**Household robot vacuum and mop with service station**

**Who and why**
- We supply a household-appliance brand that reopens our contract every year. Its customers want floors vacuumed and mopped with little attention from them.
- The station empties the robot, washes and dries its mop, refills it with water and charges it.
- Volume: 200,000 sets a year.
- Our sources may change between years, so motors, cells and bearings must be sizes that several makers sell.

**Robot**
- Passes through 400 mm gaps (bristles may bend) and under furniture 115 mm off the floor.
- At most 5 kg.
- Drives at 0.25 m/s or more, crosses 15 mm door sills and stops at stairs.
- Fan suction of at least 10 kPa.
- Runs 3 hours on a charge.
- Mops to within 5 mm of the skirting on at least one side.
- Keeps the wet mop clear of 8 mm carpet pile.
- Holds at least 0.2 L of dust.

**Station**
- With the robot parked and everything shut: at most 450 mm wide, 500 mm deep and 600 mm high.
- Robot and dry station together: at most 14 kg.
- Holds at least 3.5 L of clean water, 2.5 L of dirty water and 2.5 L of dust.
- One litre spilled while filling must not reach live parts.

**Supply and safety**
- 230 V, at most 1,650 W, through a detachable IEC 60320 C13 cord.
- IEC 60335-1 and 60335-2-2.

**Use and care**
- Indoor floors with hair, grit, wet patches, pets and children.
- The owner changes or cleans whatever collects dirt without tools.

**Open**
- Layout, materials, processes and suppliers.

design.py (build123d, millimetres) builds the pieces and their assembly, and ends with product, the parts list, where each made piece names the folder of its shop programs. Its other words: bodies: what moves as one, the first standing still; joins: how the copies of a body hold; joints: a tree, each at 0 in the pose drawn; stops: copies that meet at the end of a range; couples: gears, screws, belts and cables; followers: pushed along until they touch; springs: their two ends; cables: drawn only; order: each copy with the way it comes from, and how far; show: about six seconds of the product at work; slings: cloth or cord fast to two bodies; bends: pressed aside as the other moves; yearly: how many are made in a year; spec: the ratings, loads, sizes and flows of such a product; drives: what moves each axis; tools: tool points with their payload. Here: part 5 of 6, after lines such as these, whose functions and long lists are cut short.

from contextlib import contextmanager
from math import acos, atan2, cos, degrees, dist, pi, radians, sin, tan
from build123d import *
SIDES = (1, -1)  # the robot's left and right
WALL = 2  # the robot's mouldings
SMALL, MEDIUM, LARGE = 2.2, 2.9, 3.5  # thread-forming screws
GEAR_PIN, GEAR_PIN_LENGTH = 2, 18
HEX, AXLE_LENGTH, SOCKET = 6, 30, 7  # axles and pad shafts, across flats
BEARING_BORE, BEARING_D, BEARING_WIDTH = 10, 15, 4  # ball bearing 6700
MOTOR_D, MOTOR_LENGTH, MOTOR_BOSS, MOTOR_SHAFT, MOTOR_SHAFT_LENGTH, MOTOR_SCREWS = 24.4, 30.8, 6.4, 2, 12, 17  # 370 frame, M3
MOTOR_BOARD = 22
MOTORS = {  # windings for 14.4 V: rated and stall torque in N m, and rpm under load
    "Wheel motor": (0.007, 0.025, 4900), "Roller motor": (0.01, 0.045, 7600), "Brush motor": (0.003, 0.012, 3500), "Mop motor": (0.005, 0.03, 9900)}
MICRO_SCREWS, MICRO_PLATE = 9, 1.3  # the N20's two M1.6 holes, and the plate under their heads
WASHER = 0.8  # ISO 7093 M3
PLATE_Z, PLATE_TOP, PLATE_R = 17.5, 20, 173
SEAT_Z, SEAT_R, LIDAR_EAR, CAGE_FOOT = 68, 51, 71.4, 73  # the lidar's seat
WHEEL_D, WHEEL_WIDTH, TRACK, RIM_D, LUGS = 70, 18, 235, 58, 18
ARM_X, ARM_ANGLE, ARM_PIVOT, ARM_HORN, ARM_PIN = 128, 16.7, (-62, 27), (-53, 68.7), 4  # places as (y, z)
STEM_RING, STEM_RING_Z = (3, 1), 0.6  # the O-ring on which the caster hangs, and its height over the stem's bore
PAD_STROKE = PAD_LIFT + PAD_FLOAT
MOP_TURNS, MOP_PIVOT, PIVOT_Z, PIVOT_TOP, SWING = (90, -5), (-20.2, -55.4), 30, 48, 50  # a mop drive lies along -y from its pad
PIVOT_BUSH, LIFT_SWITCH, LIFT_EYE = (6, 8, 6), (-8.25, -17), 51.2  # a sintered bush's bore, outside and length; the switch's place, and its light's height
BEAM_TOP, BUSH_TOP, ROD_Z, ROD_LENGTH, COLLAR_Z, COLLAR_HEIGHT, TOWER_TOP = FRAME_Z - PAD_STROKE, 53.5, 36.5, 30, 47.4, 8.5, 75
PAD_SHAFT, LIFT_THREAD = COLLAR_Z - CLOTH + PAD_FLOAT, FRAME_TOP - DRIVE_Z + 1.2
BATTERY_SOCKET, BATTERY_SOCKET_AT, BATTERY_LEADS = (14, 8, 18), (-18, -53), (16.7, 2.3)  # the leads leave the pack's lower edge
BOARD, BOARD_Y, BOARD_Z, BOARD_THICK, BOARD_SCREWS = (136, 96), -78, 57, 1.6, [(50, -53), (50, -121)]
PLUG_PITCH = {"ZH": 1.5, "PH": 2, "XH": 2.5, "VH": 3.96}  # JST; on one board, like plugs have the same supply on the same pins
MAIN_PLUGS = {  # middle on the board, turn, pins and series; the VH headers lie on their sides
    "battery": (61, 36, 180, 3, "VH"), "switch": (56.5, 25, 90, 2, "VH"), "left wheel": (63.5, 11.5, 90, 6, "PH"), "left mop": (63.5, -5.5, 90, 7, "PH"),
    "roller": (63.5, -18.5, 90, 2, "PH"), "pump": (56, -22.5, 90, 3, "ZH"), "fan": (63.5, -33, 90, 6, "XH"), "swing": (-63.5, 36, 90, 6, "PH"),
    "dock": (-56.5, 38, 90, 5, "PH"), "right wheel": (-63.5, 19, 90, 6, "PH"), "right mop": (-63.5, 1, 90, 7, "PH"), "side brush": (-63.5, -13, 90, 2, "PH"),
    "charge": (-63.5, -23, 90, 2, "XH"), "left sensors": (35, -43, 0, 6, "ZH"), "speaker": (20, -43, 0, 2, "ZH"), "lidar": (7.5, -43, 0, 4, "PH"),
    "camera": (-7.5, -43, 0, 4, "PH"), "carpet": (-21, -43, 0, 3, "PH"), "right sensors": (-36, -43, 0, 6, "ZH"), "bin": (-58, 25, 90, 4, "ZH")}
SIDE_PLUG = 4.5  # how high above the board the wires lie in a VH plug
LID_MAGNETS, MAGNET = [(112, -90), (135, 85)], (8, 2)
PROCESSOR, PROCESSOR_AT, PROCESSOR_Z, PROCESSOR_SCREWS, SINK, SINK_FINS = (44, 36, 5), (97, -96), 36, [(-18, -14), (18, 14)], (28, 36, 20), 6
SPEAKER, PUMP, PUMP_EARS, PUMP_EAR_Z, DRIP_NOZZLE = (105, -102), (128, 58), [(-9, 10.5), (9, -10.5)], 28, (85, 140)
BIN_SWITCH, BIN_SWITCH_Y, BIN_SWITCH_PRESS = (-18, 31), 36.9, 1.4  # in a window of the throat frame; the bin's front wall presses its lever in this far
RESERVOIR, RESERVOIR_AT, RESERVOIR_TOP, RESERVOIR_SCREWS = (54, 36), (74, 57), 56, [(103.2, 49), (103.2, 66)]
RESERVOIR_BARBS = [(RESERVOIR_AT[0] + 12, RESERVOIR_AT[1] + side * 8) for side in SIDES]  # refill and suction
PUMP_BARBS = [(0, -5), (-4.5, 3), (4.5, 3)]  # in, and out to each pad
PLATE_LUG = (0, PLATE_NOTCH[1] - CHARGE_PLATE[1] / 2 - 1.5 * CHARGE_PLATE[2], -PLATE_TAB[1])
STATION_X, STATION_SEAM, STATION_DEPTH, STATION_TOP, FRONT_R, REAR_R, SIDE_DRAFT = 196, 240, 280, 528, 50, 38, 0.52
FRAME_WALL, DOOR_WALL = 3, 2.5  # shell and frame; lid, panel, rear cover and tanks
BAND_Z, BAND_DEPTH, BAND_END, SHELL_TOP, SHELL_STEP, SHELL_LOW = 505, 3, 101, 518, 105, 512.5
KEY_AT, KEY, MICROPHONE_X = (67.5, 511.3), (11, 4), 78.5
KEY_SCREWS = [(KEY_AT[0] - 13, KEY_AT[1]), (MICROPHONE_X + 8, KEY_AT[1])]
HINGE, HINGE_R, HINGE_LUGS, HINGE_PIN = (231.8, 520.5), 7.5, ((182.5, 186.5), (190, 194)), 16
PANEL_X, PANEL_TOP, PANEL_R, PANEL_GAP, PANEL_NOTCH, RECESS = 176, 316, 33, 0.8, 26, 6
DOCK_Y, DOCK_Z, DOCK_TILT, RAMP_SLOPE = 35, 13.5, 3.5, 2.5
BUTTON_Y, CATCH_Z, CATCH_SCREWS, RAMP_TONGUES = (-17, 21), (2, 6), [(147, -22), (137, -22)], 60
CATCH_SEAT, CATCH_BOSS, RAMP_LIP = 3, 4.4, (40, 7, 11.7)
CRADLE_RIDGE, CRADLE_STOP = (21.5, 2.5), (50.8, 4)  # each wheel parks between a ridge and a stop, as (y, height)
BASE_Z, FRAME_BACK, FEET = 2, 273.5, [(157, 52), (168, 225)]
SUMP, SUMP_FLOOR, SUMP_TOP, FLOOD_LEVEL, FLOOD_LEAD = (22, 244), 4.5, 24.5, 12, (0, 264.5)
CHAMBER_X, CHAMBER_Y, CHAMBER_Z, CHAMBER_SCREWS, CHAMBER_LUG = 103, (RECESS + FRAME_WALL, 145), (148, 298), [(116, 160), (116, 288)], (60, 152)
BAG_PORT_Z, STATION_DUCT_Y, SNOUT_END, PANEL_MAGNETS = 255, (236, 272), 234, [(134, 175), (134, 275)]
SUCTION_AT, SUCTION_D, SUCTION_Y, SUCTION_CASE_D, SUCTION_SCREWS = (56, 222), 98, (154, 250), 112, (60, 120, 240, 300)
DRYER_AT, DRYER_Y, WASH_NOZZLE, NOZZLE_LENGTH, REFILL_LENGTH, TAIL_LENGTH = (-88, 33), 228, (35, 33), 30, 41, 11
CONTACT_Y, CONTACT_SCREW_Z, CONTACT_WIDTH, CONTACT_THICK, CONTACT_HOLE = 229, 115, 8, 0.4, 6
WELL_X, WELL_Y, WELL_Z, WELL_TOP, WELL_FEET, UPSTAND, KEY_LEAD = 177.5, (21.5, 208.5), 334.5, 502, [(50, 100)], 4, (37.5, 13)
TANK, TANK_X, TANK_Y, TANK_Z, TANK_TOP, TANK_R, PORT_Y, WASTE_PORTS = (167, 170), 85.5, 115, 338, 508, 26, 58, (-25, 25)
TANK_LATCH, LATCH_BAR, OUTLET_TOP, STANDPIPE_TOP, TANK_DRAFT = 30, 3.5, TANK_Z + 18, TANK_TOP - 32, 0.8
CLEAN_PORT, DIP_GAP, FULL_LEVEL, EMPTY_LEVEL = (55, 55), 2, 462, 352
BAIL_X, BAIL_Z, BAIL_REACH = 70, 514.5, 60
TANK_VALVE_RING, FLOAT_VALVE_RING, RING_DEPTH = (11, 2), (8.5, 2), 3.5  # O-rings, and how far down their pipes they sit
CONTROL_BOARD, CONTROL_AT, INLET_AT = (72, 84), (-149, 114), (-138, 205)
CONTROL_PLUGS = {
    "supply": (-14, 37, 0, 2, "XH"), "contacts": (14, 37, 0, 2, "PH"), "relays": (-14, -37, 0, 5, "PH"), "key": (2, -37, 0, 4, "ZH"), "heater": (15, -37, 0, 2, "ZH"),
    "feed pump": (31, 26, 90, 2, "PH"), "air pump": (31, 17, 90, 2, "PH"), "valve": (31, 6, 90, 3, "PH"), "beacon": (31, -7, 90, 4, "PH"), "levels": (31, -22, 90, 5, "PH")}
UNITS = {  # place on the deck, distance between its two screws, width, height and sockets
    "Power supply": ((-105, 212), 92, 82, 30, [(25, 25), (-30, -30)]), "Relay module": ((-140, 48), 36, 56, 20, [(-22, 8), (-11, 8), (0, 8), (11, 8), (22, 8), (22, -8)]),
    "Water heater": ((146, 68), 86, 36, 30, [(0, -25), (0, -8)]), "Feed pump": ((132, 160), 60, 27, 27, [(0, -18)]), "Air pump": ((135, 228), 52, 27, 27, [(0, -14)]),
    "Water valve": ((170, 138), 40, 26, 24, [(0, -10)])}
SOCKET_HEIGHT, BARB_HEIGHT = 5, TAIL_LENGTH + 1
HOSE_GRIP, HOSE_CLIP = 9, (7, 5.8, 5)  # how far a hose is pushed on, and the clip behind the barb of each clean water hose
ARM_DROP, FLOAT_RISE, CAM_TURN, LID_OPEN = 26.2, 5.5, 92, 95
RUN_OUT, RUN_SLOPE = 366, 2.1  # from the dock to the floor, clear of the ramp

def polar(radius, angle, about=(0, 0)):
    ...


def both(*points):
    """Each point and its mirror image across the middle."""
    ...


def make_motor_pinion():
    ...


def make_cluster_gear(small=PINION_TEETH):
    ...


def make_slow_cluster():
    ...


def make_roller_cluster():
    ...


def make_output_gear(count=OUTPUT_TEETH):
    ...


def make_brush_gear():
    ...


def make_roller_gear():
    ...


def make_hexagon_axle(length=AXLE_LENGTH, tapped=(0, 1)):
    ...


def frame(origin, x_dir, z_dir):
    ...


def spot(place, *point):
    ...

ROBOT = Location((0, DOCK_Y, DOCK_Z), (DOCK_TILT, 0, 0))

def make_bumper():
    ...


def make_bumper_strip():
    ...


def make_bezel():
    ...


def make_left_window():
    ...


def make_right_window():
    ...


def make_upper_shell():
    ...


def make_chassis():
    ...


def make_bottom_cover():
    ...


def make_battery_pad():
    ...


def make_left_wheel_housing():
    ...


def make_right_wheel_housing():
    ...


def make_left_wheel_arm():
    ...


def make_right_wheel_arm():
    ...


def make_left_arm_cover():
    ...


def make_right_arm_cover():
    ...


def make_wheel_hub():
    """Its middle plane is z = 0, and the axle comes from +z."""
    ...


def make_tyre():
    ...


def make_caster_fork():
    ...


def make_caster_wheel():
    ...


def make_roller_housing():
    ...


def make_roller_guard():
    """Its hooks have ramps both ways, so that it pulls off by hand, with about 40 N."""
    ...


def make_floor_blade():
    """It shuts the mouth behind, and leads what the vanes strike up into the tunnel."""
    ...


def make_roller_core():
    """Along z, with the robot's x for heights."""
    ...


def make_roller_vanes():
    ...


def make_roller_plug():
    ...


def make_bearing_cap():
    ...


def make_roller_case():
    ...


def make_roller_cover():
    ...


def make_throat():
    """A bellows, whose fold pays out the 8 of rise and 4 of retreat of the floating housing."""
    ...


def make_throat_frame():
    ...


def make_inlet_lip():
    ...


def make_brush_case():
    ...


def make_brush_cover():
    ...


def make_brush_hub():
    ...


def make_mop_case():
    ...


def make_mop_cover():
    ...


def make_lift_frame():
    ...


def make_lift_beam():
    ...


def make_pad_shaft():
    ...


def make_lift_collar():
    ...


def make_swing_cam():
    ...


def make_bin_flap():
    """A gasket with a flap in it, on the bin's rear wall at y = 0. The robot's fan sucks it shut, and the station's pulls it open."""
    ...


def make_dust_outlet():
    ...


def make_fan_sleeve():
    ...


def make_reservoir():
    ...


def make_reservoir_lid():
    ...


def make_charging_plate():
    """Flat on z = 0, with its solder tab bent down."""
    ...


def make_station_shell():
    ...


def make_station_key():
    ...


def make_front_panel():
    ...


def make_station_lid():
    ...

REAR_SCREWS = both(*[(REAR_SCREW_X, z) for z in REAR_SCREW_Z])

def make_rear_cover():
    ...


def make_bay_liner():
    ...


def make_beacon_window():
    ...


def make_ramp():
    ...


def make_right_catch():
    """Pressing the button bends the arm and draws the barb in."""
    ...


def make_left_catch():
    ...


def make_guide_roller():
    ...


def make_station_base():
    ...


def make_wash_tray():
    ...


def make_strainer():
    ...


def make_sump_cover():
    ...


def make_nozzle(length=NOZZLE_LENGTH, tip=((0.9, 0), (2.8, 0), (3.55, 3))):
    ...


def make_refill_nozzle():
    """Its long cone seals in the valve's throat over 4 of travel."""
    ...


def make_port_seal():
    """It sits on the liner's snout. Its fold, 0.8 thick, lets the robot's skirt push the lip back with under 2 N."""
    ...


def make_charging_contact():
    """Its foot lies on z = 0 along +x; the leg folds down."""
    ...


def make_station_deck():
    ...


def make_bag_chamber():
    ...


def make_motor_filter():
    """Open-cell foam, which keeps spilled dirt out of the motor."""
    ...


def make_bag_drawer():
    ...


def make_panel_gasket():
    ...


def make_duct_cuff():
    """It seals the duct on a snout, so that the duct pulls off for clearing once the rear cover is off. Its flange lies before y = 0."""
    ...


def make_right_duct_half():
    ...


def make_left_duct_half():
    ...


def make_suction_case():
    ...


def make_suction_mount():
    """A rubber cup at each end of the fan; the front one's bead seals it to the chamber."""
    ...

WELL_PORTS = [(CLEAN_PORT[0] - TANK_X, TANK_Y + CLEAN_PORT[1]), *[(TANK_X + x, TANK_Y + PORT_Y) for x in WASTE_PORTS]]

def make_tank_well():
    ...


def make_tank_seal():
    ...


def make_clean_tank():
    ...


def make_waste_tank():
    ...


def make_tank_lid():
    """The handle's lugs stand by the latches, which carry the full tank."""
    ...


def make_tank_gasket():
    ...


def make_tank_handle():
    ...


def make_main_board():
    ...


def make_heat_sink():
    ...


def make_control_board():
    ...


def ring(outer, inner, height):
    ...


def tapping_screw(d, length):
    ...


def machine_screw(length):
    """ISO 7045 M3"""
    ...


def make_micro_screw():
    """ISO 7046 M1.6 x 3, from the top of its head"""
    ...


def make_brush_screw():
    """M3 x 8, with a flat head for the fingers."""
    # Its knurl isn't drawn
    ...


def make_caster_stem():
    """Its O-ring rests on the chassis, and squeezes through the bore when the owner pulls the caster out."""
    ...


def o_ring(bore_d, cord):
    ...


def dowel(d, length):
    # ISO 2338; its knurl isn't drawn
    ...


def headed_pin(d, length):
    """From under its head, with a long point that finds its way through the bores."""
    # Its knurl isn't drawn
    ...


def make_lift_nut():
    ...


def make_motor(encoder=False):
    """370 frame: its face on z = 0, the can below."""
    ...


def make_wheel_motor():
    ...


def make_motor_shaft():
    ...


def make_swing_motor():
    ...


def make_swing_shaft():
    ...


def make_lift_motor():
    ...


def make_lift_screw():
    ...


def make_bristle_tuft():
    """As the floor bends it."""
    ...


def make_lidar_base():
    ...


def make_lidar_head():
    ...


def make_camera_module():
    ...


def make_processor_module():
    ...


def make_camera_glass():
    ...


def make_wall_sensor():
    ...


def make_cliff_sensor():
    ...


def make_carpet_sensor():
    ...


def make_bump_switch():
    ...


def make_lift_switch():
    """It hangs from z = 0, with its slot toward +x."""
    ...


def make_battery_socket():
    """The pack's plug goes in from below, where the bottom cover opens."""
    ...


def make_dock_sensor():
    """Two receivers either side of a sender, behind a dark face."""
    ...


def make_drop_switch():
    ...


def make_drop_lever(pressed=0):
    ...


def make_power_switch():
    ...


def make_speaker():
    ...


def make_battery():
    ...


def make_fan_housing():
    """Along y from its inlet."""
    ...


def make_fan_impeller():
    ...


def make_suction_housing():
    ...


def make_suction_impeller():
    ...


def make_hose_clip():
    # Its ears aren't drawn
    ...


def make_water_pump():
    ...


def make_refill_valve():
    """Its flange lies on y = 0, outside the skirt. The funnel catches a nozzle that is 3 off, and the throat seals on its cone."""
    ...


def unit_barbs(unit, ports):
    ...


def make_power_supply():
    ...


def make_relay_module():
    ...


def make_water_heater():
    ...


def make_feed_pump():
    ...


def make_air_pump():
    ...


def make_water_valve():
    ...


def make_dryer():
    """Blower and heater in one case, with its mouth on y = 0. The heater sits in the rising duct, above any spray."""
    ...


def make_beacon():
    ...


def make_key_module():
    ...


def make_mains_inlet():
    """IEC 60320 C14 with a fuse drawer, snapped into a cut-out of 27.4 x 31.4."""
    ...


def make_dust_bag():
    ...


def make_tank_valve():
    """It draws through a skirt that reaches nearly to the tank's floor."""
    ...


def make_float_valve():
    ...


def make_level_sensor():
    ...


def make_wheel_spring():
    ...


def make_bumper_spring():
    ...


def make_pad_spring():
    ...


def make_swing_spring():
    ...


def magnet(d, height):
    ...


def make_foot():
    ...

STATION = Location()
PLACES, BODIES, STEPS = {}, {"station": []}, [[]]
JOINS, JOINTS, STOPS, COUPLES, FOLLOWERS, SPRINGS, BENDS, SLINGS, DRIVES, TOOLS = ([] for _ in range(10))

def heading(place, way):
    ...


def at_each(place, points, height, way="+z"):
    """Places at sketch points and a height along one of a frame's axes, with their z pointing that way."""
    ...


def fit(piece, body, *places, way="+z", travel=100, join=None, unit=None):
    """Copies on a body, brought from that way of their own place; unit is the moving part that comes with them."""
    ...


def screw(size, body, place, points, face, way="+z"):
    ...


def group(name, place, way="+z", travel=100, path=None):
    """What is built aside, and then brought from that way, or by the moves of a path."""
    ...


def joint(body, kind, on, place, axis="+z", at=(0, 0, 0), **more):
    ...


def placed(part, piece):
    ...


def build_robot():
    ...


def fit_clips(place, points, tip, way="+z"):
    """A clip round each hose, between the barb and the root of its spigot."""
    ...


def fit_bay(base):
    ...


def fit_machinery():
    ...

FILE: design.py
def fit_station_skin():
    with group("shell", STATION, "-y", 300):
        shell = fit("Station shell", "station", STATION)
        fit("Station key", "station", STATION, way="+y")
        fit("Key module", "station", STATION, way="+y")
        screw(SMALL, "station", STATION, KEY_SCREWS, BAND_DEPTH + 9.2, "+y")
        held = fit("Magnet", "station", *at_each(STATION, both(*PANEL_MAGNETS), RECESS + MAGNET[1], "-y"), join=("glue", shell))
    screw(LARGE, "station", STATION, both(*CHAMBER_SCREWS), RECESS, "-y")
    with group("tank well", STATION, "+y", 300):
        well = fit("Tank well", "station", STATION)
        fit("Tank seal", "station", *at_each(STATION, WELL_PORTS, WELL_Z + FRAME_WALL), join=("press", well))
        fit_clips(STATION, WELL_PORTS[:1], WELL_Z - TAIL_LENGTH, "-z")
        # One sensor finds the waste tank full, the other the clean tank low, 9 above where its valve draws air.
        lean = tan(radians(TANK_DRAFT))
        for x, level in ((TANK_X + 40, FULL_LEVEL), (-TANK_X - 40, EMPTY_LEVEL)):
            fit("Level sensor", "station", frame((x, WELL_Y[1] - (WELL_TOP - FRAME_WALL - level) * lean, level), (1, 0, 0), (0, 1, -lean)), join=("glue", well))
    with group("rear cover", STATION, "+y"):
        cover = fit("Rear cover", "station", STATION)
        fit("Mains inlet", "station", Location((INLET_AT[0], STATION_DEPTH, INLET_AT[1])), way="+y", join=("snap", cover))
    screw(LARGE, "station", STATION, REAR_SCREWS, FRAME_BACK + 3, "+y")

    for hand, x, valve, port in (("clean", -TANK_X, "Tank valve", (*CLEAN_PORT, OUTLET_TOP)), ("waste", TANK_X, "Float valve", (WASTE_PORTS[1], PORT_Y, STANDPIPE_TOP))):
        place, tank_body, handle = Location((x, TANK_Y)), f"{hand} tank", f"{hand} handle"
        across, seat = place * Rotation(0, 0, 90), place * Location(port)
        with group(tank_body, STATION, travel=200):
            body = fit(f"{hand.title()} tank", tank_body, place)
            with group(valve.lower(), STATION, travel=200):
                plugged = fit(valve, tank_body, seat)
                seal = fit(valve + " ring", tank_body, seat * Location((0, 0, -RING_DEPTH)), way="-z", join=("press", plugged))
            JOINS.append([seal, body, "press"])
            with group(f"{hand} lid", STATION):
                lid = fit("Tank lid", tank_body, place)
                fit("Tank gasket", tank_body, place, way="-z", join=("press", lid))
                bail = fit("Tank handle", handle, across)
                for side, way in zip(SIDES, ("+x", "-x")):
                    fit("Hinge pin", tank_body, *at_each(across, [(0, BAIL_Z)], side * (BAIL_X - 5.7), way), travel=15, join=("press", lid))
            JOINS.append([lid, body, "snap"])
        joint(tank_body, "slide", "station", place, at=(0, 0, TANK_Z), range=[0, 200], comes_out=True, holds_by="hand", after={"lid": LID_OPEN})
        joint(handle, "hinge", tank_body, across, "-x", (0, 0, BAIL_Z), range=[0, 180], after={"lid": LID_OPEN}, holds_by="hand")
        STOPS.extend({"joint": handle, "at": end, "between": [bail, lid]} for end in (0, 180))

    lid = fit("Station lid", "lid", STATION)
    for side, way in zip(SIDES, ("+x", "-x")):
        fit("Lid pin", "station", *at_each(STATION, [HINGE], side * (HINGE_LUGS[0][0] - 0.5), way), travel=20, join=("press", cover))
    joint("lid", "hinge", "station", STATION, "-x", (0, *HINGE), range=[0, LID_OPEN], holds_by="hand")
    STOPS.extend([{"joint": "lid", "at": 0, "between": [lid, shell]}, {"joint": "lid", "at": LID_OPEN, "between": [lid, cover]}])

    with group("drawer", STATION, "-y", 200):
        panel = fit("Front panel", "drawer", STATION)
        holders = fit("Magnet", "drawer", *at_each(STATION, both(*PANEL_MAGNETS), RECESS - MAGNET[1], "+y"), join=("glue", panel))
        fit("Panel gasket", "drawer", STATION, way="+y", join=("glue", panel))
        drawer = fit("Bag drawer", "drawer", STATION, way="+y", join=("weld", panel))
        fit("Dust bag", "drawer", STATION, travel=200, join=("rests", drawer))
    joint("drawer", "slide", "station", STATION, "-y", (0, 70, CHAMBER_Z[0]), range=[0, 150], comes_out=True, holds_by=[holders[0], held[0]])


def build_station():
    base = fit("Station base", "station", STATION)
    fit_bay(base)
    fit_machinery()
    fit_station_skin()
    with group("ramp", STATION, "-y"):
        fit("Ramp", "station", STATION)
        for piece in ("Right catch", "Left catch"):
            fit(piece, "station", STATION, way="-z", join=("snap", base))
        screw(SMALL, "station", STATION, both(*CATCH_SCREWS), CATCH_SEAT, "-z")


def dock():
    """The robot runs down the ramp, and pitches about its wheels' axle as the caster comes down to the floor."""
    down_slope = (0, *polar(1, 180 + RUN_SLOPE))
    with group("robot", STATION, path=[(0, -12, CRADLE_RIDGE[1]), (0, 0, 6), (0, -400, 0)]):  # it is lifted over the wheel cradles
        build_robot()
    joint("robot", "turn-slide", "station", STATION, down_slope, spot(ROBOT, 0, 0, WHEEL_D / 2),
          about=[-1, 0, 0], range={"slide": [0, RUN_OUT], "turn": [0, DOCK_TILT]}, comes_out=True,
          after=PADS_UP)


PADS_UP = {"left lift": PAD_STROKE, "right lift": PAD_STROKE}
ON_THE_FLOOR = {"robot.slide": RUN_OUT, "robot.turn": DOCK_TILT} | PADS_UP
build_station()
dock()


# ---------------------------------------------------------------- cables and hoses

CABLES = []
LEAD, MAINS, HOSE, RED = "black rubber", "white rubber", "clear", "red rubber"


def terminal(copy, point, way, aside=(0, 0, 0)):
    """A terminal's body and place, the way that its lead leaves, and the way from its middle to its first pin."""
    piece, number = copy.rsplit("-", 1)
    place, body = PLACES[piece][int(number) - 1], next(body for body, copies in BODIES.items() if copy in copies)
    return body, Vector(spot(place, *point)), Vector(heading(place, way)), Vector(heading(place, aside))


def plug(name, *pins):
    board, (x, y, turn, count, series) = ("Main board-1", MAIN_PLUGS[name]) if name in MAIN_PLUGS else ("Control board-1", CONTROL_PLUGS[name])
    along = [(pin - (count + 1) / 2) * PLUG_PITCH[series] for pin in pins] or [0]
    middle = sum(along) / len(along)
    height, way = (SIDE_PLUG, (*polar(1, turn - 90), 0)) if series == "VH" else (0, "+z")
    return terminal(board, (*polar(middle, turn, (x, y)), BOARD_THICK + height), way, (*polar(along[0] - middle, turn), 0))


def socket(unit, k=0):
    return terminal(f"{unit}-1", (*UNITS[unit][4][k], UNITS[unit][3] + SOCKET_HEIGHT), "+z")


def barb(unit, k, ports=2):
    return terminal(f"{unit}-1", (*unit_barbs(unit, ports)[k], UNITS[unit][3] + BARB_HEIGHT - HOSE_GRIP), "+z")


def motor_leads(copy, angle):
    return terminal(copy, (*polar(MOTOR_BOARD / 2, angle), -MOTOR_LENGTH - 1.5), (*polar(1, angle), 0))


def course(start, end, way):
    """From one terminal to another, by points in the frame of the robot or the station, whichever it ends in."""
    carrier, place = ("station", STATION) if end[0] == "station" else ("robot", ROBOT)
    points = [start[1], *[Vector(spot(place, *point)) for point in way], end[1]]
    bisectors = [((b - a).normalized() + (c - b).normalized()).normalized() for a, b, c in zip(points, points[1:], points[2:])]
    return list(zip([start[0], *[carrier] * len(way), end[0]], points, [start[2], *bisectors, -end[2]]))


def cable(d, finish, start, end, *way):
    """One wire, a sheath of several, or a hose."""
    CABLES.append({"d": d, "finish": finish, "through": [[body, tuple(at), tuple(along)] for body, at, along in course(start, end, way)]})


def pair(width, start, end, *way):
    """A red and a black wire, side by side, which part to their pins at the plug."""
    middle, offsets = course(start, end, way), [end[3]]
    for _, _, along in middle[-2::-1]:
        offsets.insert(0, along.cross(offsets[0].cross(along)).normalized() * width / 4)
    for side, finish in zip(SIDES, (RED, LEAD)):
        through = [[body, tuple(at + side * offset), tuple(along)] for (body, at, along), offset in zip(middle, offsets)]
        CABLES.append({"d": width / 2, "finish": finish, "through": through})


# The robot. The pack gives 14.4 V and 10 A through its socket, the fuse and the power switch to all drivers, and the main board makes 5 V 3 A and 3.3 V 0.8 A of it.
# The plates bring 20 V to a charger chip, which holds 1.5 A and 16.8 V by itself and reads the pack's thermistor. Each wheel has a bridge limited to 1.9 A,
# lifts and swing one of 0.4 A. Roller, pads and brush have a low-side switch with a shunt, pads and brush a resettable fuse too; the pump has a plain switch,
# and the fan its own driver. Encoders, lift switches, sensors and these currents go to inputs of the controller, which stops the drives at a cliff, a dropped wheel, a missing bin or a stall.
# The dock sensor homes on the station's beacon, and asks it for emptying, washing, water and drying.
for pin, (d, finish) in zip((-1, 0, 1), ((1.6, RED), (1, MAINS), (1.6, LEAD))):
    cable(d, finish, terminal("Battery-1", (BATTERY_SOCKET_AT[0] + pin * PLUG_PITCH["VH"], *BATTERY_LEADS), "+y"),
          terminal("Battery socket-1", (pin * PLUG_PITCH["VH"], 0, PLATE_TOP + 2), "-z"))
pair(3.2, terminal("Battery socket-1", (0, 0, PLATE_TOP + BATTERY_SOCKET[2]), "+z"), plug("battery", 3, 1), (43, -18, 57), (58, -21, 62))
cable(1, MAINS, terminal("Battery socket-1", (0, 2.5, PLATE_TOP + BATTERY_SOCKET[2]), "+z"), plug("battery", 2), (54, -12, 59))
# The leads of the upper shell are long enough to be plugged in while it is held 100 above the chassis.
pair(3, terminal("Power switch-1", (0, -1.8, -11.5), "-y"), plug("switch", 2, 1), (70, -17, 55), (93, -4, 74), (85, 6, 59), (78, -50, 63))
cable(1.6, LEAD, terminal("Dock sensor-1", (0, -4, 0), "-y"), plug("dock"), (-38, 124, 68), (-55, 15, 72), (-56, -36, 70))
cable(1.8, RED, terminal("Charging plate-1", PLATE_LUG, "-z"), plug("charge", 1), (27, 14, 72), (-9, -6, 70), (-49, -37, 69), (-56, -78, 72))
cable(1.8, LEAD, terminal("Charging plate-2", PLATE_LUG, "-z"), plug("charge", 2), (-51, -3, 66))
cable(3, LEAD, terminal("Fan housing-1", (17, 31, 17), "+x"), plug("fan"), (50, 89, 70), (61, 4, 68), (55, -72, 73), (62, -102, 73), (63, -108, 69))
# The leads of the wheel arms and of the swinging mop drive lie in loops, which pay out over their travel.
pair(2.2, motor_leads("Wheel motor-1", -90), plug("left wheel", 1, 2), (91, -44, 71), (80, -32, 74), (70, -42, 74))
cable(1.4, LEAD, motor_leads("Wheel motor-1", -110), plug("left wheel", 3), (90, -41, 70), (78, -29, 72), (67, -39, 72))
pair(2.2, motor_leads("Wheel motor-2", 90), plug("right wheel", 1, 2), (-91, -44, 71), (-80, -32, 74), (-70, -42, 74))
cable(1.4, LEAD, motor_leads("Wheel motor-2", 110), plug("right wheel", 3), (-90, -41, 70), (-78, -29, 72), (-67, -39, 72))
pair(1.2, terminal("Drop switch-1", (-4, 2.9, 4.5), "+y"), plug("left wheel", 6, 4), (94, -29, 41), (92, -39, 66), (66, -60, 71))
pair(1.2, terminal("Drop switch-2", (-4, 2.9, 4.5), "+y"), plug("right wheel", 6, 4), (-94, -58, 44), (-90, -53, 68))
pair(1.2, terminal("Bin switch-1", (-1, 0, 0), "-z"), plug("bin", 1, 2), (-23, 33.5, 32), (-38, 33, 35), (-46, 24, 55), (-57, -38, 67))
pair(2.2, motor_leads("Roller motor-1", 0), plug("roller", 1, 2), (66, -53, 52), (72, -73, 67), (65, -92, 71))
pair(2.2, motor_leads("Brush motor-1", 0), plug("side brush", 1, 2), (-60, -122, 75), (-55, -110, 73))
pair(2.2, motor_leads("Mop motor-1", 0), plug("left mop", 1, 2), (97, 32, 65), (70, -49, 74), (64, -85, 70))
pair(2.2, motor_leads("Mop motor-2", 0), plug("right mop", 1, 2), (-73, 25, 72), (-95, 8, 60), (-66, -14, 60), (-77, -43, 64), (-65, -79, 69))
pair(1.4, terminal("Lift motor-1", (0, 5, -17), "+y"), plug("left mop", 3, 4), (94, 49, 66), (74, -36, 67), (64, -81, 69))
pair(1.4, terminal("Lift motor-2", (6, 0, -17), "+x"), plug("right mop", 3, 4), (-52, 45, 60), (-54, 22, 64), (-88, 2, 70), (-62, -26, 67))
pair(1.2, terminal("Lift switch-1", (-1.4, 0, 0), "+z"), plug("left mop", 7, 6), (73, 28, 61))
pair(1.2, terminal("Lift switch-2", (-1.4, 0, 0), "+z"), plug("right mop", 7, 6), (-95, 36, 69), (-75, -41, 75), (-65, -70, 70))
pair(1.4, terminal("Swing motor-1", (-1, -5, -26.5), "-y"), plug("swing", 1, 2), (-106, 42, 40))
cable(1.4, LEAD, terminal("Swing motor-1", (1, -5, -26.5), "-y"), plug("swing", 4), (-114, 48, 24), (-97, 46, 41))
pair(1.4, terminal("Water pump-1", (0, 13, 12.5), "+y"), plug("pump", 1, 2), (114, 66, 52), (99, 20, 61), (71, -75, 72), (58, -98, 69))
pair(1.6, terminal("Lidar base-1", (0, -36.5, SEAT_Z + 4), "-y"), plug("lidar", 1, 2), (4, -117, 67))
cable(1, LEAD, terminal("Lidar base-1", (3, -36.5, SEAT_Z + 4), "-y"), plug("lidar", 3, 4), (8, -117, 67))
pair(2, terminal("Processor module-1", (-18.5, 11, PROCESSOR[2]), "+z"), plug("camera", 1, 2), (79, -90, 51), (53, -126, 55), (-6, -122, 69))
cable(1.2, LEAD, terminal("Processor module-1", (-18.5, 8, PROCESSOR[2]), "+z"), plug("camera", 3, 4), (68, -96, 66), (31, -111, 75), (-3, -121, 68))
cable(1, LEAD, terminal("Camera module-1", (54, -145, 55), "+x"), terminal("Processor module-1", (-18.5, -2, PROCESSOR[2]), "+z"), (76, -104, 50))
pair(1.4, terminal("Speaker-1", (8, 0, 4.8), "+x"), plug("speaker", 1, 2), (115, -122, 44), (66, -126, 65), (27, -122, 68))
cable(1.4, LEAD, terminal("Carpet sensor-1", (0, 0, PLATE_TOP + 8), "+z"), plug("carpet"), (-42, -30, 62), (-54, -76, 69), (-24, -118, 71))
cable(1.4, LEAD, terminal("Cliff sensor-1", (0, 0, PLATE_TOP + 6), "+z"), plug("left sensors", 3), (67, -134, 52), (40, -122, 72))
cable(1.4, LEAD, terminal("Cliff sensor-3", (0, 0, PLATE_TOP + 6), "+z"), plug("left sensors", 4), (160, -5, 43), (153, -66, 49), (137, -81, 56))
cable(1.4, LEAD, terminal("Wall sensor-1", (-9, 0, 1.8), "-x"), plug("left sensors", 5), (147, -80, 56))
pair(1.4, terminal("Bump switch-1", (-4, 2.5, 25), "+y"), plug("left sensors", 6, 2), (50, -135, 39), (39, -124, 69))
cable(1.4, LEAD, terminal("Cliff sensor-2", (0, 0, PLATE_TOP + 6), "+z"), plug("right sensors", 3), (-43, -124, 72))
cable(1.4, LEAD, terminal("Cliff sensor-4", (0, 0, PLATE_TOP + 6), "+z"), plug("right sensors", 4), (-158, -33, 48), (-151, -69, 52), (-111, -89, 56), (-39, -117, 72))
cable(1.4, LEAD, terminal("Wall sensor-2", (-9, 0, 1.8), "-x"), plug("right sensors", 5), (-148, -73, 58), (-93, -73, 72))
pair(1.4, terminal("Bump switch-2", (4, 2.5, 25), "+y"), plug("right sensors", 6, 2), (-38, -137, 32), (-31, -132, 68))
# Water: from the refill valve to the reservoir, and through the pump to a nozzle over each pad. The first hose has a loop, and draws out through the skirt.
cable(3.5, HOSE, terminal("Refill valve-1", (0, -9, 0), "-y"), terminal("Reservoir lid-1", (*RESERVOIR_BARBS[0], RESERVOIR_TOP + 4), "+z"),
      (107, 113, 67), (102, 108, 68), (94, 107, 69), (64, 127, 69), (46, 119, 71), (48, 92, 59), (77, 72, 74))
cable(3.5, HOSE, terminal("Reservoir lid-1", (*RESERVOIR_BARBS[1], RESERVOIR_TOP + 4), "+z"), terminal("Water pump-1", (*PUMP_BARBS[0], 39), "+z"),
      (91, 49, 70), (104, 48, 74), (109, 48, 74), (118, 50, 73), (125, 52, 68))
cable(3.5, HOSE, terminal("Water pump-1", (*PUMP_BARBS[2], 39), "+z"), terminal("Chassis-1", (*DRIP_NOZZLE, PLATE_TOP + 7), "+z"),
      (121, 65, 74), (97, 78, 63), (100, 116, 59), (94, 131, 50))
cable(3.5, HOSE, terminal("Water pump-1", (*PUMP_BARBS[1], 39), "+z"), terminal("Chassis-1", (-DRIP_NOZZLE[0], DRIP_NOZZLE[1], PLATE_TOP + 7), "+z"),
      (114, 63, 73), (84, 83, 67), (77, 115, 72), (29, 160, 71), (-32, 156, 66), (-44, 153, 64), (-61, 140, 58), (-76, 137, 47))

# The station. Mains, 230 V 10 A with earth, comes through the fused inlet to the relays of suction motor, heater and dryer, and to the power supply.
# That gives 20 V 3 A to the control board, which switches the pumps, both valves and the charging contacts, and makes 5 V and 3.3 V for relays, beacon, key and sensors.
# It finds the robot by its load on the contacts and hears it through the beacon. Contacts, water and heat stay off without it; the level sensors and
# the heater's thermistor stop pump and heater. Heater and suction motor never run together.
cable(6, MAINS, terminal("Mains inlet-1", (0, -24, 5), "-y"), socket("Relay module", 0), (-141, 202, 213))
cable(4.5, MAINS, socket("Power supply", 1), socket("Relay module", 1), (-142, 123, 230))
cable(4.5, MAINS, terminal("Dryer-1", (-25, 19, 50), "-x"), socket("Relay module", 2), (-160, 217, 148))
cable(4.5, MAINS, terminal("Suction housing-1", (0, SUCTION_Y[1] - SUCTION_Y[0], -32), "+y"), socket("Relay module", 3),
      (47, 267, 186), (23, 264, 178), (-17, 213, 185), (-115, 139, 209))
cable(5, MAINS, socket("Water heater"), socket("Relay module", 4), (129, 81, 213), (112, 154, 172), (79, 152, 160), (-67, 156, 173), (-116, 144, 166), (-122, 74, 202))
pair(3, socket("Power supply", 0), plug("supply", 2, 1), (-120, 188, 208))
cable(2.4, LEAD, socket("Relay module", 5), plug("relays"), (-152, 56, 193))
pair(2, socket("Feed pump"), plug("feed pump", 1, 2),
      (126, 148, 194), (106, 162, 178), (93, 160, 164), (88, 159, 162), (-11, 159, 162), (-35, 156, 165), (-98, 157, 168), (-104, 153, 169), (-113, 141, 170), (-118, 136, 165))
pair(2, socket("Air pump"), plug("air pump", 1, 2), (63, 196, 163), (-76, 167, 169), (-94, 164, 168), (-117, 137, 170))
cable(2.4, LEAD, socket("Water valve"), plug("valve"), (73, 175, 162), (-101, 155, 184), (-114, 124, 169))
pair(1.6, socket("Water heater", 1), plug("heater", 1, 2), (129, 126, 199), (69, 170, 165), (-46, 165, 168), (-91, 164, 172))
cable(2, LEAD, terminal("Beacon-1", (8, 5, 0), "+y"), plug("beacon"), (-5, 233, 145), (-47, 192, 159), (-64, 170, 153), (-105, 150, 161), (-118, 116, 172))
cable(2, LEAD, terminal("Key module-1", (KEY_SCREWS[0][0] - 4, BAND_DEPTH + 8.6, KEY_AT[1]), "-x"), plug("key"), (29, 20, 421), (-107, 27, 298), (-129, 54, 227))
cable(1.8, LEAD, terminal("Level sensor-1", (-10, 0, 2), "-x"), plug("levels", 3), (2, 264, 17), (3, 260, 65), (2, 237, 139), (-101, 158, 190))
cable(1.8, LEAD, terminal("Level sensor-2", (0, 0, 4), "+z"), plug("levels", 4),
      (65, 217, 398), (-10, 205, 324), (-68, 158, 273), (-103, 151, 242), (-109, 145, 232), (-112, 105, 193), (-114, 98, 181))
cable(1.8, LEAD, terminal("Level sensor-3", (0, 0, 4), "+z"), plug("levels", 5), (-128, 146, 219))
cable(1.8, RED, terminal("Charging contact-1", (1, 0, CONTACT_THICK), "-x"), plug("contacts", 1), (5, 233, 147), (-106, 176, 189))
cable(1.8, LEAD, terminal("Charging contact-2", (1, 0, CONTACT_THICK), "-x"), plug("contacts", 2),
      (-43, 233, 136), (-42, 233, 146), (-47, 222, 157), (-78, 178, 146), (-128, 153, 167))
# Water: from the clean tank through pump and valves to the robot, or through the heater to the tray. Both valves are shut without current, so that the tank can't siphon.
# The air pump draws air from the waste tank through its float valve, and so the tank sucks the sump dry. Hoses are stretched over their spigots
cable(6, HOSE, terminal("Tank well-1", (*WELL_PORTS[0], WELL_Z - TAIL_LENGTH + HOSE_GRIP), "-z"), barb("Feed pump", 0), (118, 173, 254))
cable(6, HOSE, barb("Feed pump", 1), barb("Water valve", 1, 3), (155, 159, 289))
cable(6, HOSE, barb("Water valve", 0, 3), barb("Water heater", 1, 3), (157, 132, 212), (150, 109, 213))
cable(6, HOSE, barb("Water valve", 2, 3), terminal("Refill nozzle-1", (0, 0, REFILL_LENGTH + TAIL_LENGTH - HOSE_GRIP), "+z"),
      (176, 149, 241), (137, 167, 235), (149, 162, 173), (156, 171, 159), (163, 207, 141), (124, 231, 101))
cable(6, HOSE, barb("Water heater", 2, 3), terminal("Nozzle-1", (0, 0, NOZZLE_LENGTH + TAIL_LENGTH - HOSE_GRIP), "+z"),
      (141, 108, 227), (129, 143, 220), (155, 163, 181), (171, 187, 164), (164, 227, 141), (122, 215, 114), (100, 209, 92), (90, 215, 84), (73, 246, 75), (48, 264, 49))
cable(6, HOSE, barb("Water heater", 0, 3), terminal("Nozzle-2", (0, 0, NOZZLE_LENGTH + TAIL_LENGTH - HOSE_GRIP), "+z"),
      (130, 105, 211), (117, 127, 213), (104, 156, 160), (17, 241, 142), (-4, 273, 54), (-29, 257, 37))
cable(10, HOSE, terminal("Sump cover-1", (*SUMP, SUMP_TOP + WALL + TAIL_LENGTH - HOSE_GRIP), "+z"), terminal("Tank well-1", (*WELL_PORTS[1], WELL_Z - TAIL_LENGTH + HOSE_GRIP), "-z"),
      (11, 269, 179), (5, 260, 258), (54, 181, 303))
cable(6, HOSE, terminal("Tank well-1", (*WELL_PORTS[2], WELL_Z - TAIL_LENGTH + HOSE_GRIP), "-z"), barb("Air pump", 0), (112, 178, 301))


# ---------------------------------------------------------------- the pieces

WHITE, BLACK, GREY, DARK, NATURAL = "#eceef5 plastic", "#141416 plastic", "#a9adb3 plastic", "#34363a plastic", "#f1ede0 plastic"
M3_ENDS = {"Hexagon axle": ((0, 8), (AXLE_LENGTH, AXLE_LENGTH - 8)), "Pad shaft": ((PAD_SHAFT, PAD_SHAFT - 8),)}
MADE = [  # material, finish, pieces
    ("ABS", WHITE, ["Bumper", "Bumper strip", "Top lid", "Upper shell", "Station shell", "Station key", "Station lid", "Front panel", "Ramp", "Station base"]),
    ("ABS V0", WHITE, ["Rear cover"]),
    ("PC-ABS", WHITE, ["Turret cage", "Turret cap"]),
    ("ABS", DARK, ["Chassis", "Bottom cover", "Left wheel housing", "Right wheel housing", "Wheel hub",
                   "Roller housing", "Roller guard", "Roller core", "Roller plug", "Bearing cap",
                   "Dust outlet", "Throat frame"]),
    ("ABS V0", DARK, ["Bay liner"]),
    ("ABS", GREY, ["Pad disc", "Reservoir", "Reservoir lid", "Bin lid", "Wash tray", "Strainer", "Sump cover",
                   "Bag drawer", "Right duct half", "Left duct half", "Tank well", "Tank lid", "Tank handle", "Nozzle", "Refill nozzle"]),
    ("ABS V0", GREY, ["Bag chamber"]),
    ("PC-ABS V0", GREY, ["Station deck", "Suction case"]),
    ("ABS", "clear", ["Bin", "Clean tank", "Waste tank"]),
    ("PC", BLACK, ["Bezel", "Left window", "Right window", "Beacon window"]),
    ("PA6-GF30", BLACK, ["Left wheel arm", "Right wheel arm", "Left arm cover", "Right arm cover", "Roller case",
                         "Roller cover", "Brush case", "Brush cover", "Mop case", "Mop cover", "Lift frame", "Slow cluster", "Output gear"]),
    ("PA6", BLACK, ["Caster fork", "Caster wheel", "Brush hub"]),
    ("acetal (POM)", NATURAL, ["Motor pinion", "Cluster gear", "Roller cluster", "Brush gear", "Roller gear", "Lift beam", "Lift collar", "Swing cam"]),
    ("acetal (POM)", BLACK, ["Guide roller"]),
    ("acetal (POM)", "#1f6fe0 plastic", ["Right catch", "Left catch"]),
    ("TPE", "black rubber", ["Tyre", "Roller vanes"]),
    ("rubber EPDM", "black rubber", ["Throat", "Inlet lip", "Floor blade", "Filter gasket", "Bin flap", "Fan sleeve", "Port seal", "Duct cuff", "Suction mount"]),
    ("silicone", "grey rubber", ["Tank seal", "Tank gasket", "Bin gasket"]),
    ("foam", "black foam", ["Battery pad", "Panel gasket", "Motor filter"]),
    ("fabric", "light grey fabric", ["Pad cloth"]),
    ("fabric", "black fabric", ["Hook tape"]),
    ("free-cutting steel 11SMnPb30", "nickel", ["Hexagon axle"]),
    ("stainless steel 430", "steel", ["Pad shaft"]),
    ("aluminium 6063-T6", "aluminium", ["Heat sink"]),
    ("brass C260", "nickel", ["Charging plate"]),
    ("phosphor bronze", "nickel", ["Charging contact"]),
    ("spring steel", "steel", ["Wheel spring", "Bumper spring", "Swing spring"]),
    ("stainless steel 304", "steel", ["Pad spring"]),
    ("FR4", "green", ["Main board", "Control board"])]
STANDARD = {
    "Small screw": "TAPPING 2.2x6.5", "Medium screw": "TAPPING 2.9x9.5", "Large screw": "TAPPING 3.5x13", "Pivot screw": "TAPPING 2.9x28",
    "Motor screw": "ISO7045 M3x4", "Lift nut": "ISO4032 M3", "Magnet": "MAGNET 8x2", "Pad magnet": "MAGNET 6x2", "Foot": "FOOT 20x2",
    "Tank valve ring": "ORING 11x2", "Float valve ring": "ORING 8.5x2", "Stem ring": "ORING 3x1",
    "Small outer ring": "BEARING 683", "Small inner ring": "BEARING 683"}
BOUGHT = [  # as sold, and the material, finish and grams of each of its pieces
    ("ball bearing 6700-2RS, 10 x 15 x 4", {"Bearing outer ring": ("steel", "steel", 1.2), "Bearing inner ring": ("steel", "steel", 0.7)}),
    ("pan head screw M3 x 8 with nylon locking patch", {"Axle screw": ("steel", "zinc steel", 0.7)}),
    ("countersunk screw M1.6 x 3 with nylon locking patch", {"Micro screw": ("steel", "zinc steel", 0.06)}),
    ("flat knurled thumb screw M3 x 8 with nylon locking patch, head 12 x 2.5", {"Brush screw": ("stainless steel", "steel", 2.6)}),
    ("headed knurled pin 4 x 64", {"Arm pin": ("steel", "steel", 6.3)}),
    ("pin 4 x 30, knurled at one end and grooved for an O-ring 3 x 1 at the other", {"Caster stem": ("steel", "steel", 2.9)}),
    ("headed knurled pin 3 x 51", {"Spring pin": ("steel", "steel", 2.8)}),
    ("knurled pin 3 x 32", {"Caster pin": ("steel", "steel", 1.8)}),
    ("knurled pin 3 x 10", {"Hinge pin": ("stainless steel", "steel", 0.55)}),
    ("knurled pin 3 x 16", {"Lid pin": ("stainless steel", "steel", 0.9)}),
    ("ground pin 2 x 18, knurled at one end", {"Gear pin": ("steel", "steel", 0.45)}),
    ("ground pin 3 x 12, knurled at one end", {"Roller pin": ("steel", "steel", 0.65)}),
    ("ground pin 3 x 30, knurled at one end", {"Lift rod": ("steel", "steel", 1.65)}),
    ("large washer ISO7093 M3, 9 x 0.8", {"Washer": ("steel", "zinc steel", 0.35)}),
    ("PTFE thrust washer 9.2 x 12 x 0.8", {"Thrust washer": ("PTFE", "white plastic", 0.08)}),
    ("large washer ISO7093 M4, 12 x 1", {"Bumper washer": ("steel", "zinc steel", 0.75)}),
    ("ground steel sleeve 3.2 x 6 x 18.2", {"Pivot sleeve": ("steel", "steel", 2.9)}),
    ("oiled sintered bronze bush 6 x 8 x 6", {"Pivot bush": ("bronze", "bronze", 0.9)}),
    ("DC motor 370, 14.4 V 8 W, 7600 rpm, knurled shaft", {"Roller motor": ("steel", "zinc steel", 54), "Roller motor shaft": ("steel", "steel", 0.5)}),
    ("DC motor 370, 14.4 V 1.1 W, 3500 rpm, knurled shaft", {"Brush motor": ("steel", "zinc steel", 50), "Brush motor shaft": ("steel", "steel", 0.5)}),
    ("DC motor 370, 14.4 V 5.2 W, 9900 rpm, knurled shaft", {"Mop motor": ("steel", "zinc steel", 52), "Mop motor shaft": ("steel", "steel", 0.5)}),
    ("DC motor 370 with Hall encoder, 14.4 V 3.6 W, 4900 rpm, knurled shaft", {"Wheel motor": ("steel", "zinc steel", 57), "Wheel motor shaft": ("steel", "steel", 0.5)}),
    ("micro gear motor 12 V 0.6 W, 720 rpm, with M3 lead screw", {"Lift motor": ("steel", "brass", 7), "Lift screw": ("steel", "steel", 1)}),
    ("micro gear motor N20 with Hall encoder, 12 V 0.7 W, 30 rpm", {"Swing motor": ("steel", "brass", 10), "Swing shaft": ("steel", "steel", 1)}),
    ("brushless fan motor 14.4 V 60 W with impeller and driver, 11 kPa", {"Fan housing": ("steel", BLACK, 105), "Fan impeller": ("PC", GREY, 4)}),

    ("vacuum motor 230 V 650 W with thermal cut-out", {"Suction housing": ("steel", "zinc steel", 920), "Suction impeller": ("aluminium", "aluminium", 34)}),
    ("dToF lidar 5 V 1.5 W with motor", {"Lidar base": ("PC", BLACK, 60), "Lidar head": ("PC", BLACK, 35)}),
    ("lever microswitch 5 V", {"Drop switch": ("PA6", BLACK, 0.6), "Drop lever": ("stainless steel", "steel", 0.1)}),
    ("dust-tight lever microswitch 5 V", {"Bin switch": ("PA6", BLACK, 0.6), "Bin lever": ("stainless steel", "steel", 0.1)}),
    ("lithium-ion pack 4S2P 18650, 14.4 V 5200 mAh, with protection, thermistor and keyed plug", {"Battery": ("PVC", "blue plastic", 410)}),
    ("camera module with two line lasers, 5 V 1.5 W", {"Camera module": ("PC", BLACK, 55)}),
    ("shielded processor module with Wi-Fi and microphones, 5 V 4 W", {"Processor module": ("FR4", "steel", 18)}),
    ("cover glass 57 x 25 x 1.5", {"Camera glass": ("glass", "clear", 5)}),
    ("infrared wall sensor 3.3 V", {"Wall sensor": ("PC", BLACK, 2)}),
    ("infrared cliff sensor 3.3 V", {"Cliff sensor": ("PC", BLACK, 2)}),
    ("ultrasonic carpet sensor 5 V", {"Carpet sensor": ("PC", BLACK, 4)}),
    ("slotted optical switch 3.3 V", {"Bump switch": ("PC", BLACK, 1)}),
    ("miniature slotted optical switch 3.3 V", {"Lift switch": ("PC", BLACK, 0.3)}),
    ("infrared dock sensor 5 V, two receivers and a sender", {"Dock sensor": ("PC", BLACK, 3)}),
    ("keyed panel socket, 3 poles, 10 A", {"Battery socket": ("PA6", NATURAL, 2)}),
    ("rocker switch 15 x 10, 24 V DC 10 A", {"Power switch": ("PA6", BLACK, 2)}),
    ("speaker 28 mm, 8 ohm 1 W", {"Speaker": ("steel", BLACK, 7)}),
    ("twin peristaltic micro pump 5 V 1 W", {"Water pump": ("PP", GREY, 22)}),
    ("duckbill check valve 8 mm with flange and funnel", {"Refill valve": ("silicone", "grey rubber", 1)}),
    ("pleated filter cassette E11, 175 cm2, with mesh prefilter", {"Bin filter": ("ABS", "white plastic", 11)}),
    ("nylon bristle bundle", {"Bristle tuft": ("PA6", BLACK, 0.3)}),
    ("enclosed power supply 230 V to 20 V 60 W", {"Power supply": ("PC", BLACK, 210)}),
    ("relay module 3 x 230 V 10 A, 5 V coils", {"Relay module": ("PA6", "blue plastic", 45)}),
    ("flow heater 230 V 1000 W with sealed terminals, two outlets, thermistor, thermostat and thermal fuse", {"Water heater": ("aluminium", "aluminium", 160)}),
    ("diaphragm water pump 20 V 5 W", {"Feed pump": ("PP", BLACK, 65)}),
    ("diaphragm vacuum pump 20 V 6 W with 80 mbar relief valve", {"Air pump": ("PP", BLACK, 65)}),
    ("twin solenoid valve 20 V 3 W, both outlets normally closed", {"Water valve": ("PP", NATURAL, 70)}),
    ("insulated PTC air heater 230 V 100 W with blower, thermostat and thermal fuse", {"Dryer": ("PA6", BLACK, 95)}),
    ("infrared beacon module 5 V, with receiver", {"Beacon": ("PC", BLACK, 3)}),
    ("key and microphone module 3.3 V", {"Key module": ("FR4", BLACK, 2)}),
    ("capacitive level sensor 5 V", {"Level sensor": ("ABS", BLACK, 2)}),
    ("mains inlet IEC 60320 C14 with 10 A fuse", {"Mains inlet": ("PA6", BLACK, 14)}),
    ("fleece dust bag 3 L, with card collar and rubber lip", {"Dust bag": ("fabric", "white fabric", 25)}),
    ("tank outlet check valve with dip skirt and strainer, 30 mbar", {"Tank valve": ("PP", NATURAL, 5)}),
    ("spring band hose clip for 6 mm hose", {"Hose clip": ("stainless steel", "steel", 0.5)}),
    ("float shut-off valve", {"Float valve": ("PP", NATURAL, 4)})]


def thread(d, at, start, end, male=False):
    return {"male": male, "d": d, "pitch": {1.6: 0.35, 3: 0.5}[d], "from": (*at, start), "to": (*at, end)}


PIECES = {name: {"folder": name.lower().replace(" ", "_"), "material": material, "finish": finish} for material, finish, names in MADE for name in names}
PIECES |= {name: {"bought": size} for name, size in STANDARD.items()}
PIECES |= {name: {"bought": unit, "material": material, "finish": finish, "grams": grams} for unit, parts in BOUGHT for name, (material, finish, grams) in parts.items()}
for name in MOTORS:
    PIECES[name]["threads"] = [thread(3, (0, side * MOTOR_SCREWS / 2), 0, -3) for side in SIDES]
for name in ("Lift motor", "Swing motor"):
    PIECES[name]["threads"] = [thread(1.6, (side * MICRO_SCREWS / 2, 0), 0, -2.3) for side in SIDES]
for name, ends in M3_ENDS.items():
    PIECES[name]["threads"] = [thread(3, (0, 0), start, end) for start, end in ends]
for name, d, start, end in (("Lift screw", 3, 1, LIFT_THREAD), ("Axle screw", 3, 0, -8), ("Brush screw", 3, 0, -8), ("Micro screw", 1.6, -0.7, -3)):
    PIECES[name]["threads"] = [thread(d, (0, 0), start, end, male=True)]
for name in ("Bristle tuft", "Drop lever", "Bin lever", "Charging contact", "Throat"):
    PIECES[name]["flexible"] = True


if __name__ == "__main__":
    assembly = Compound(children=[
        *placed(make_station_base(), "Station base"),  # Station base
        *placed(make_foot(), "Foot"),  # Foot
        *placed(make_sump_cover(), "Sump cover"),  # Sump cover
        *placed(tapping_screw(MEDIUM, 9.5), "Medium screw"),  # Medium screw
        *placed(make_wash_tray(), "Wash tray"),  # Wash tray
        *placed(make_strainer(), "Strainer"),  # Strainer
        *placed(make_bay_liner(), "Bay liner"),  # Bay liner
        *placed(make_guide_roller(), "Guide roller"),  # Guide roller
        *placed(make_beacon_window(), "Beacon window"),  # Beacon window
        *placed(make_beacon(), "Beacon"),  # Beacon
        *placed(make_nozzle(), "Nozzle"),  # Nozzle
        *placed(make_refill_nozzle(), "Refill nozzle"),  # Refill nozzle
        *placed(make_charging_contact(), "Charging contact"),  # Charging contact
        *placed(tapping_screw(SMALL, 6.5), "Small screw"),  # Small screw
        *placed(make_port_seal(), "Port seal"),  # Port seal
        *placed(make_dryer(), "Dryer"),  # Dryer
        *placed(ring(9, 3.2, WASHER), "Washer"),  # Washer
        *placed(ring(12, 4.3, 1), "Bumper washer"),  # Bumper washer
        *placed(tapping_screw(LARGE, 13), "Large screw"),  # Large screw
        *placed(make_station_deck(), "Station deck"),  # Station deck
        *placed(make_bag_chamber(), "Bag chamber"),  # Bag chamber
        *placed(make_motor_filter(), "Motor filter"),  # Motor filter
        *placed(make_suction_housing(), "Suction housing"),  # Suction housing
        *placed(make_suction_impeller(), "Suction impeller"),  # Suction impeller
        *placed(make_suction_mount(), "Suction mount"),  # Suction mount
        *placed(make_suction_case(), "Suction case"),  # Suction case
        *placed(make_right_duct_half(), "Right duct half"),  # Right duct half
        *placed(make_duct_cuff(), "Duct cuff"),  # Duct cuff
        *placed(make_left_duct_half(), "Left duct half"),  # Left duct half
        *placed(make_power_supply(), "Power supply"),  # Power supply
        *placed(make_relay_module(), "Relay module"),  # Relay module
        *placed(make_water_heater(), "Water heater"),  # Water heater
        *placed(make_feed_pump(), "Feed pump"),  # Feed pump
        *placed(make_air_pump(), "Air pump"),  # Air pump
        *placed(make_water_valve(), "Water valve"),  # Water valve
        *placed(make_control_board(), "Control board"),  # Control board
        *placed(make_station_shell(), "Station shell"),  # Station shell
        *placed(make_station_key(), "Station key"),  # Station key
        *placed(make_key_module(), "Key module"),  # Key module
        *placed(magnet(*MAGNET), "Magnet"),  # Magnet
        *placed(make_tank_well(), "Tank well"),  # Tank well
        *placed(make_tank_seal(), "Tank seal"),  # Tank seal
        *placed(make_level_sensor(), "Level sensor"),  # Level sensor
        *placed(make_rear_cover(), "Rear cover"),  # Rear cover
        *placed(make_mains_inlet(), "Mains inlet"),  # Mains inlet
        *placed(make_clean_tank(), "Clean tank"),  # Clean tank
        *placed(make_tank_valve(), "Tank valve"),  # Tank valve
        *placed(make_hose_clip(), "Hose clip"),  # Hose clip
        *placed(o_ring(*TANK_VALVE_RING), "Tank valve ring"),  # Tank valve ring
        *placed(make_tank_lid(), "Tank lid"),  # Tank lid
        *placed(make_tank_gasket(), "Tank gasket"),  # Tank gasket
        *placed(make_tank_handle(), "Tank handle"),  # Tank handle
        *placed(dowel(3, 10), "Hinge pin"),  # Hinge pin
        *placed(dowel(3, HINGE_PIN), "Lid pin"),  # Lid pin
        *placed(make_waste_tank(), "Waste tank"),  # Waste tank
        *placed(make_float_valve(), "Float valve"),  # Float valve
        *placed(o_ring(*FLOAT_VALVE_RING), "Float valve ring"),  # Float valve ring
        *placed(make_station_lid(), "Station lid"),  # Station lid
        *placed(make_front_panel(), "Front panel"),  # Front panel
        *placed(make_panel_gasket(), "Panel gasket"),  # Panel gasket
        *placed(make_bag_drawer(), "Bag drawer"),  # Bag drawer
        *placed(make_dust_bag(), "Dust bag"),  # Dust bag
        *placed(make_ramp(), "Ramp"),  # Ramp
        *placed(make_right_catch(), "Right catch"),  # Right catch
        *placed(make_left_catch(), "Left catch"),  # Left catch
        *placed(make_chassis(), "Chassis"),  # Chassis
        *placed(make_cliff_sensor(), "Cliff sensor"),  # Cliff sensor
        *placed(make_bump_switch(), "Bump switch"),  # Bump switch
        *placed(make_carpet_sensor(), "Carpet sensor"),  # Carpet sensor
        *placed(make_speaker(), "Speaker"),  # Speaker
        *placed(make_caster_fork(), "Caster fork"),  # Caster fork
        *placed(make_caster_wheel(), "Caster wheel"),  # Caster wheel
        *placed(dowel(3, 32), "Caster pin"),  # Caster pin
        *placed(make_caster_stem(), "Caster stem"),  # Caster stem
        *placed(o_ring(*STEM_RING), "Stem ring"),  # Stem ring
        *placed(make_roller_housing(), "Roller housing"),  # Roller housing
        *placed(make_roller_core(), "Roller core"),  # Roller core
        *placed(make_roller_vanes(), "Roller vanes"),  # Roller vanes
        *placed(make_roller_plug(), "Roller plug"),  # Roller plug
        *placed(dowel(3, 12), "Roller pin"),  # Roller pin
        *placed(make_bearing_cap(), "Bearing cap"),  # Bearing cap
        *placed(ring(7, 4.34, 3), "Small outer ring"),  # Small outer ring
        *placed(ring(4.3, 3, 3), "Small inner ring"),  # Small inner ring
        *placed(make_roller_case(), "Roller case"),  # Roller case
        *placed(make_motor(), "Roller motor"),  # Roller motor
        *placed(make_motor_shaft(), "Roller motor shaft"),  # Roller motor shaft
        *placed(machine_screw(4), "Motor screw"),  # Motor screw
        *placed(make_motor_pinion(), "Motor pinion"),  # Motor pinion
        *placed(dowel(GEAR_PIN, GEAR_PIN_LENGTH), "Gear pin"),  # Gear pin
        *placed(ring(BEARING_D, 12.04, BEARING_WIDTH), "Bearing outer ring"),  # Bearing outer ring
        *placed(ring(12, BEARING_BORE, BEARING_WIDTH), "Bearing inner ring"),  # Bearing inner ring
        *placed(make_roller_cluster(), "Roller cluster"),  # Roller cluster
        *placed(make_roller_gear(), "Roller gear"),  # Roller gear
        *placed(make_roller_cover(), "Roller cover"),  # Roller cover
        *placed(make_roller_guard(), "Roller guard"),  # Roller guard
        *placed(make_floor_blade(), "Floor blade"),  # Floor blade
        *placed(make_throat(), "Throat"),  # Throat
        *placed(make_throat_frame(), "Throat frame"),  # Throat frame
        *placed(make_inlet_lip(), "Inlet lip"),  # Inlet lip
        *placed(make_drop_switch(), "Bin switch"),  # Bin switch
        *placed(make_drop_lever(BIN_SWITCH_PRESS), "Bin lever"),  # Bin lever
        *placed(make_battery_pad(), "Battery pad"),  # Battery pad
        *placed(make_battery(), "Battery"),  # Battery
        *placed(make_battery_socket(), "Battery socket"),  # Battery socket
        *placed(make_bottom_cover(), "Bottom cover"),  # Bottom cover
        *placed(make_bumper_strip(), "Bumper strip"),  # Bumper strip
        *placed(make_bumper_spring(), "Bumper spring"),  # Bumper spring
        *placed(make_drop_switch(), "Drop switch"),  # Drop switch
        *placed(make_drop_lever(), "Drop lever"),  # Drop lever
        *placed(make_left_wheel_arm(), "Left wheel arm"),  # Left wheel arm
        *placed(make_wheel_motor(), "Wheel motor"),  # Wheel motor
        *placed(make_motor_shaft(), "Wheel motor shaft"),  # Wheel motor shaft
        *placed(make_cluster_gear(), "Cluster gear"),  # Cluster gear
        *placed(make_slow_cluster(), "Slow cluster"),  # Slow cluster
        *placed(make_output_gear(), "Output gear"),  # Output gear
        *placed(make_left_arm_cover(), "Left arm cover"),  # Left arm cover
        *placed(make_hexagon_axle(), "Hexagon axle"),  # Hexagon axle
        *placed(machine_screw(8), "Axle screw"),  # Axle screw
        *placed(make_wheel_hub(), "Wheel hub"),  # Wheel hub
        *placed(make_tyre(), "Tyre"),  # Tyre
        *placed(make_wheel_spring(), "Wheel spring"),  # Wheel spring
        *placed(make_left_wheel_housing(), "Left wheel housing"),  # Left wheel housing
        *placed(headed_pin(ARM_PIN, 64), "Arm pin"),  # Arm pin
        *placed(headed_pin(3, 51), "Spring pin"),  # Spring pin
        *placed(make_wall_sensor(), "Wall sensor"),  # Wall sensor
        *placed(make_right_wheel_arm(), "Right wheel arm"),  # Right wheel arm
        *placed(make_right_arm_cover(), "Right arm cover"),  # Right arm cover
        *placed(make_right_wheel_housing(), "Right wheel housing"),  # Right wheel housing
        *placed(make_brush_case(), "Brush case"),  # Brush case
        *placed(make_motor(), "Brush motor"),  # Brush motor
        *placed(make_motor_shaft(), "Brush motor shaft"),  # Brush motor shaft
        *placed(make_brush_gear(), "Brush gear"),  # Brush gear
        *placed(make_brush_cover(), "Brush cover"),  # Brush cover
        *placed(make_brush_hub(), "Brush hub"),  # Brush hub
        *placed(make_brush_screw(), "Brush screw"),  # Brush screw
        *placed(make_bristle_tuft(), "Bristle tuft"),  # Bristle tuft
        *placed(make_mop_case(), "Mop case"),  # Mop case
        *placed(make_motor(), "Mop motor"),  # Mop motor
        *placed(make_motor_shaft(), "Mop motor shaft"),  # Mop motor shaft
        *placed(make_mop_cover(), "Mop cover"),  # Mop cover
        *placed(make_pad_shaft(), "Pad shaft"),  # Pad shaft
        *placed(dowel(3, ROD_LENGTH), "Lift rod"),  # Lift rod
        *placed(make_lift_beam(), "Lift beam"),  # Lift beam
        *placed(make_lift_nut(), "Lift nut"),  # Lift nut
        *placed(make_lift_collar(), "Lift collar"),  # Lift collar
        *placed(ring(12, 9.2, WASHER), "Thrust washer"),  # Thrust washer
        *placed(make_pad_spring(), "Pad spring"),  # Pad spring
        *placed(make_lift_frame(), "Lift frame"),  # Lift frame

        *placed(make_lift_motor(), "Lift motor"),  # Lift motor
        *placed(make_lift_switch(), "Lift switch"),  # Lift switch
        *placed(make_lift_screw(), "Lift screw"),  # Lift screw
        *placed(make_micro_screw(), "Micro screw"),  # Micro screw
        *placed(ring(6, 3.2, PIVOT_TOP + 0.2 - PIVOT_Z), "Pivot sleeve"),  # Pivot sleeve
        *placed(ring(PIVOT_BUSH[1], PIVOT_BUSH[0] + 0.04, PIVOT_BUSH[2]), "Pivot bush"),  # Pivot bush
        *placed(tapping_screw(MEDIUM, 28), "Pivot screw"),  # Pivot screw
        *placed(make_swing_motor(), "Swing motor"),  # Swing motor
        *placed(make_swing_shaft(), "Swing shaft"),  # Swing shaft
        *placed(make_swing_cam(), "Swing cam"),  # Swing cam
        *placed(make_swing_spring(), "Swing spring"),  # Swing spring
        *placed(make_reservoir(), "Reservoir"),  # Reservoir
        *placed(make_reservoir_lid(), "Reservoir lid"),  # Reservoir lid
        *placed(make_water_pump(), "Water pump"),  # Water pump
        *placed(make_fan_housing(), "Fan housing"),  # Fan housing
        *placed(make_fan_impeller(), "Fan impeller"),  # Fan impeller
        *placed(make_fan_sleeve(), "Fan sleeve"),  # Fan sleeve
        *placed(make_dust_outlet(), "Dust outlet"),  # Dust outlet
        *placed(make_bin_flap(), "Bin flap"),  # Bin flap
        *placed(make_camera_module(), "Camera module"),  # Camera module
        *placed(make_processor_module(), "Processor module"),  # Processor module
        *placed(make_heat_sink(), "Heat sink"),  # Heat sink
        *placed(make_main_board(), "Main board"),  # Main board
        *placed(make_upper_shell(), "Upper shell"),  # Upper shell
        *placed(make_charging_plate(), "Charging plate"),  # Charging plate
        *placed(make_power_switch(), "Power switch"),  # Power switch
        *placed(make_refill_valve(), "Refill valve"),  # Refill valve
        *placed(make_dock_sensor(), "Dock sensor"),  # Dock sensor
        *placed(make_bumper(), "Bumper"),  # Bumper
        *placed(make_bezel(), "Bezel"),  # Bezel
        *placed(make_camera_glass(), "Camera glass"),  # Camera glass
        *placed(make_left_window(), "Left window"),  # Left window
        *placed(make_right_window(), "Right window"),  # Right window
        *placed(make_lidar_base(), "Lidar base"),  # Lidar base
        *placed(make_lidar_head(), "Lidar head"),  # Lidar head
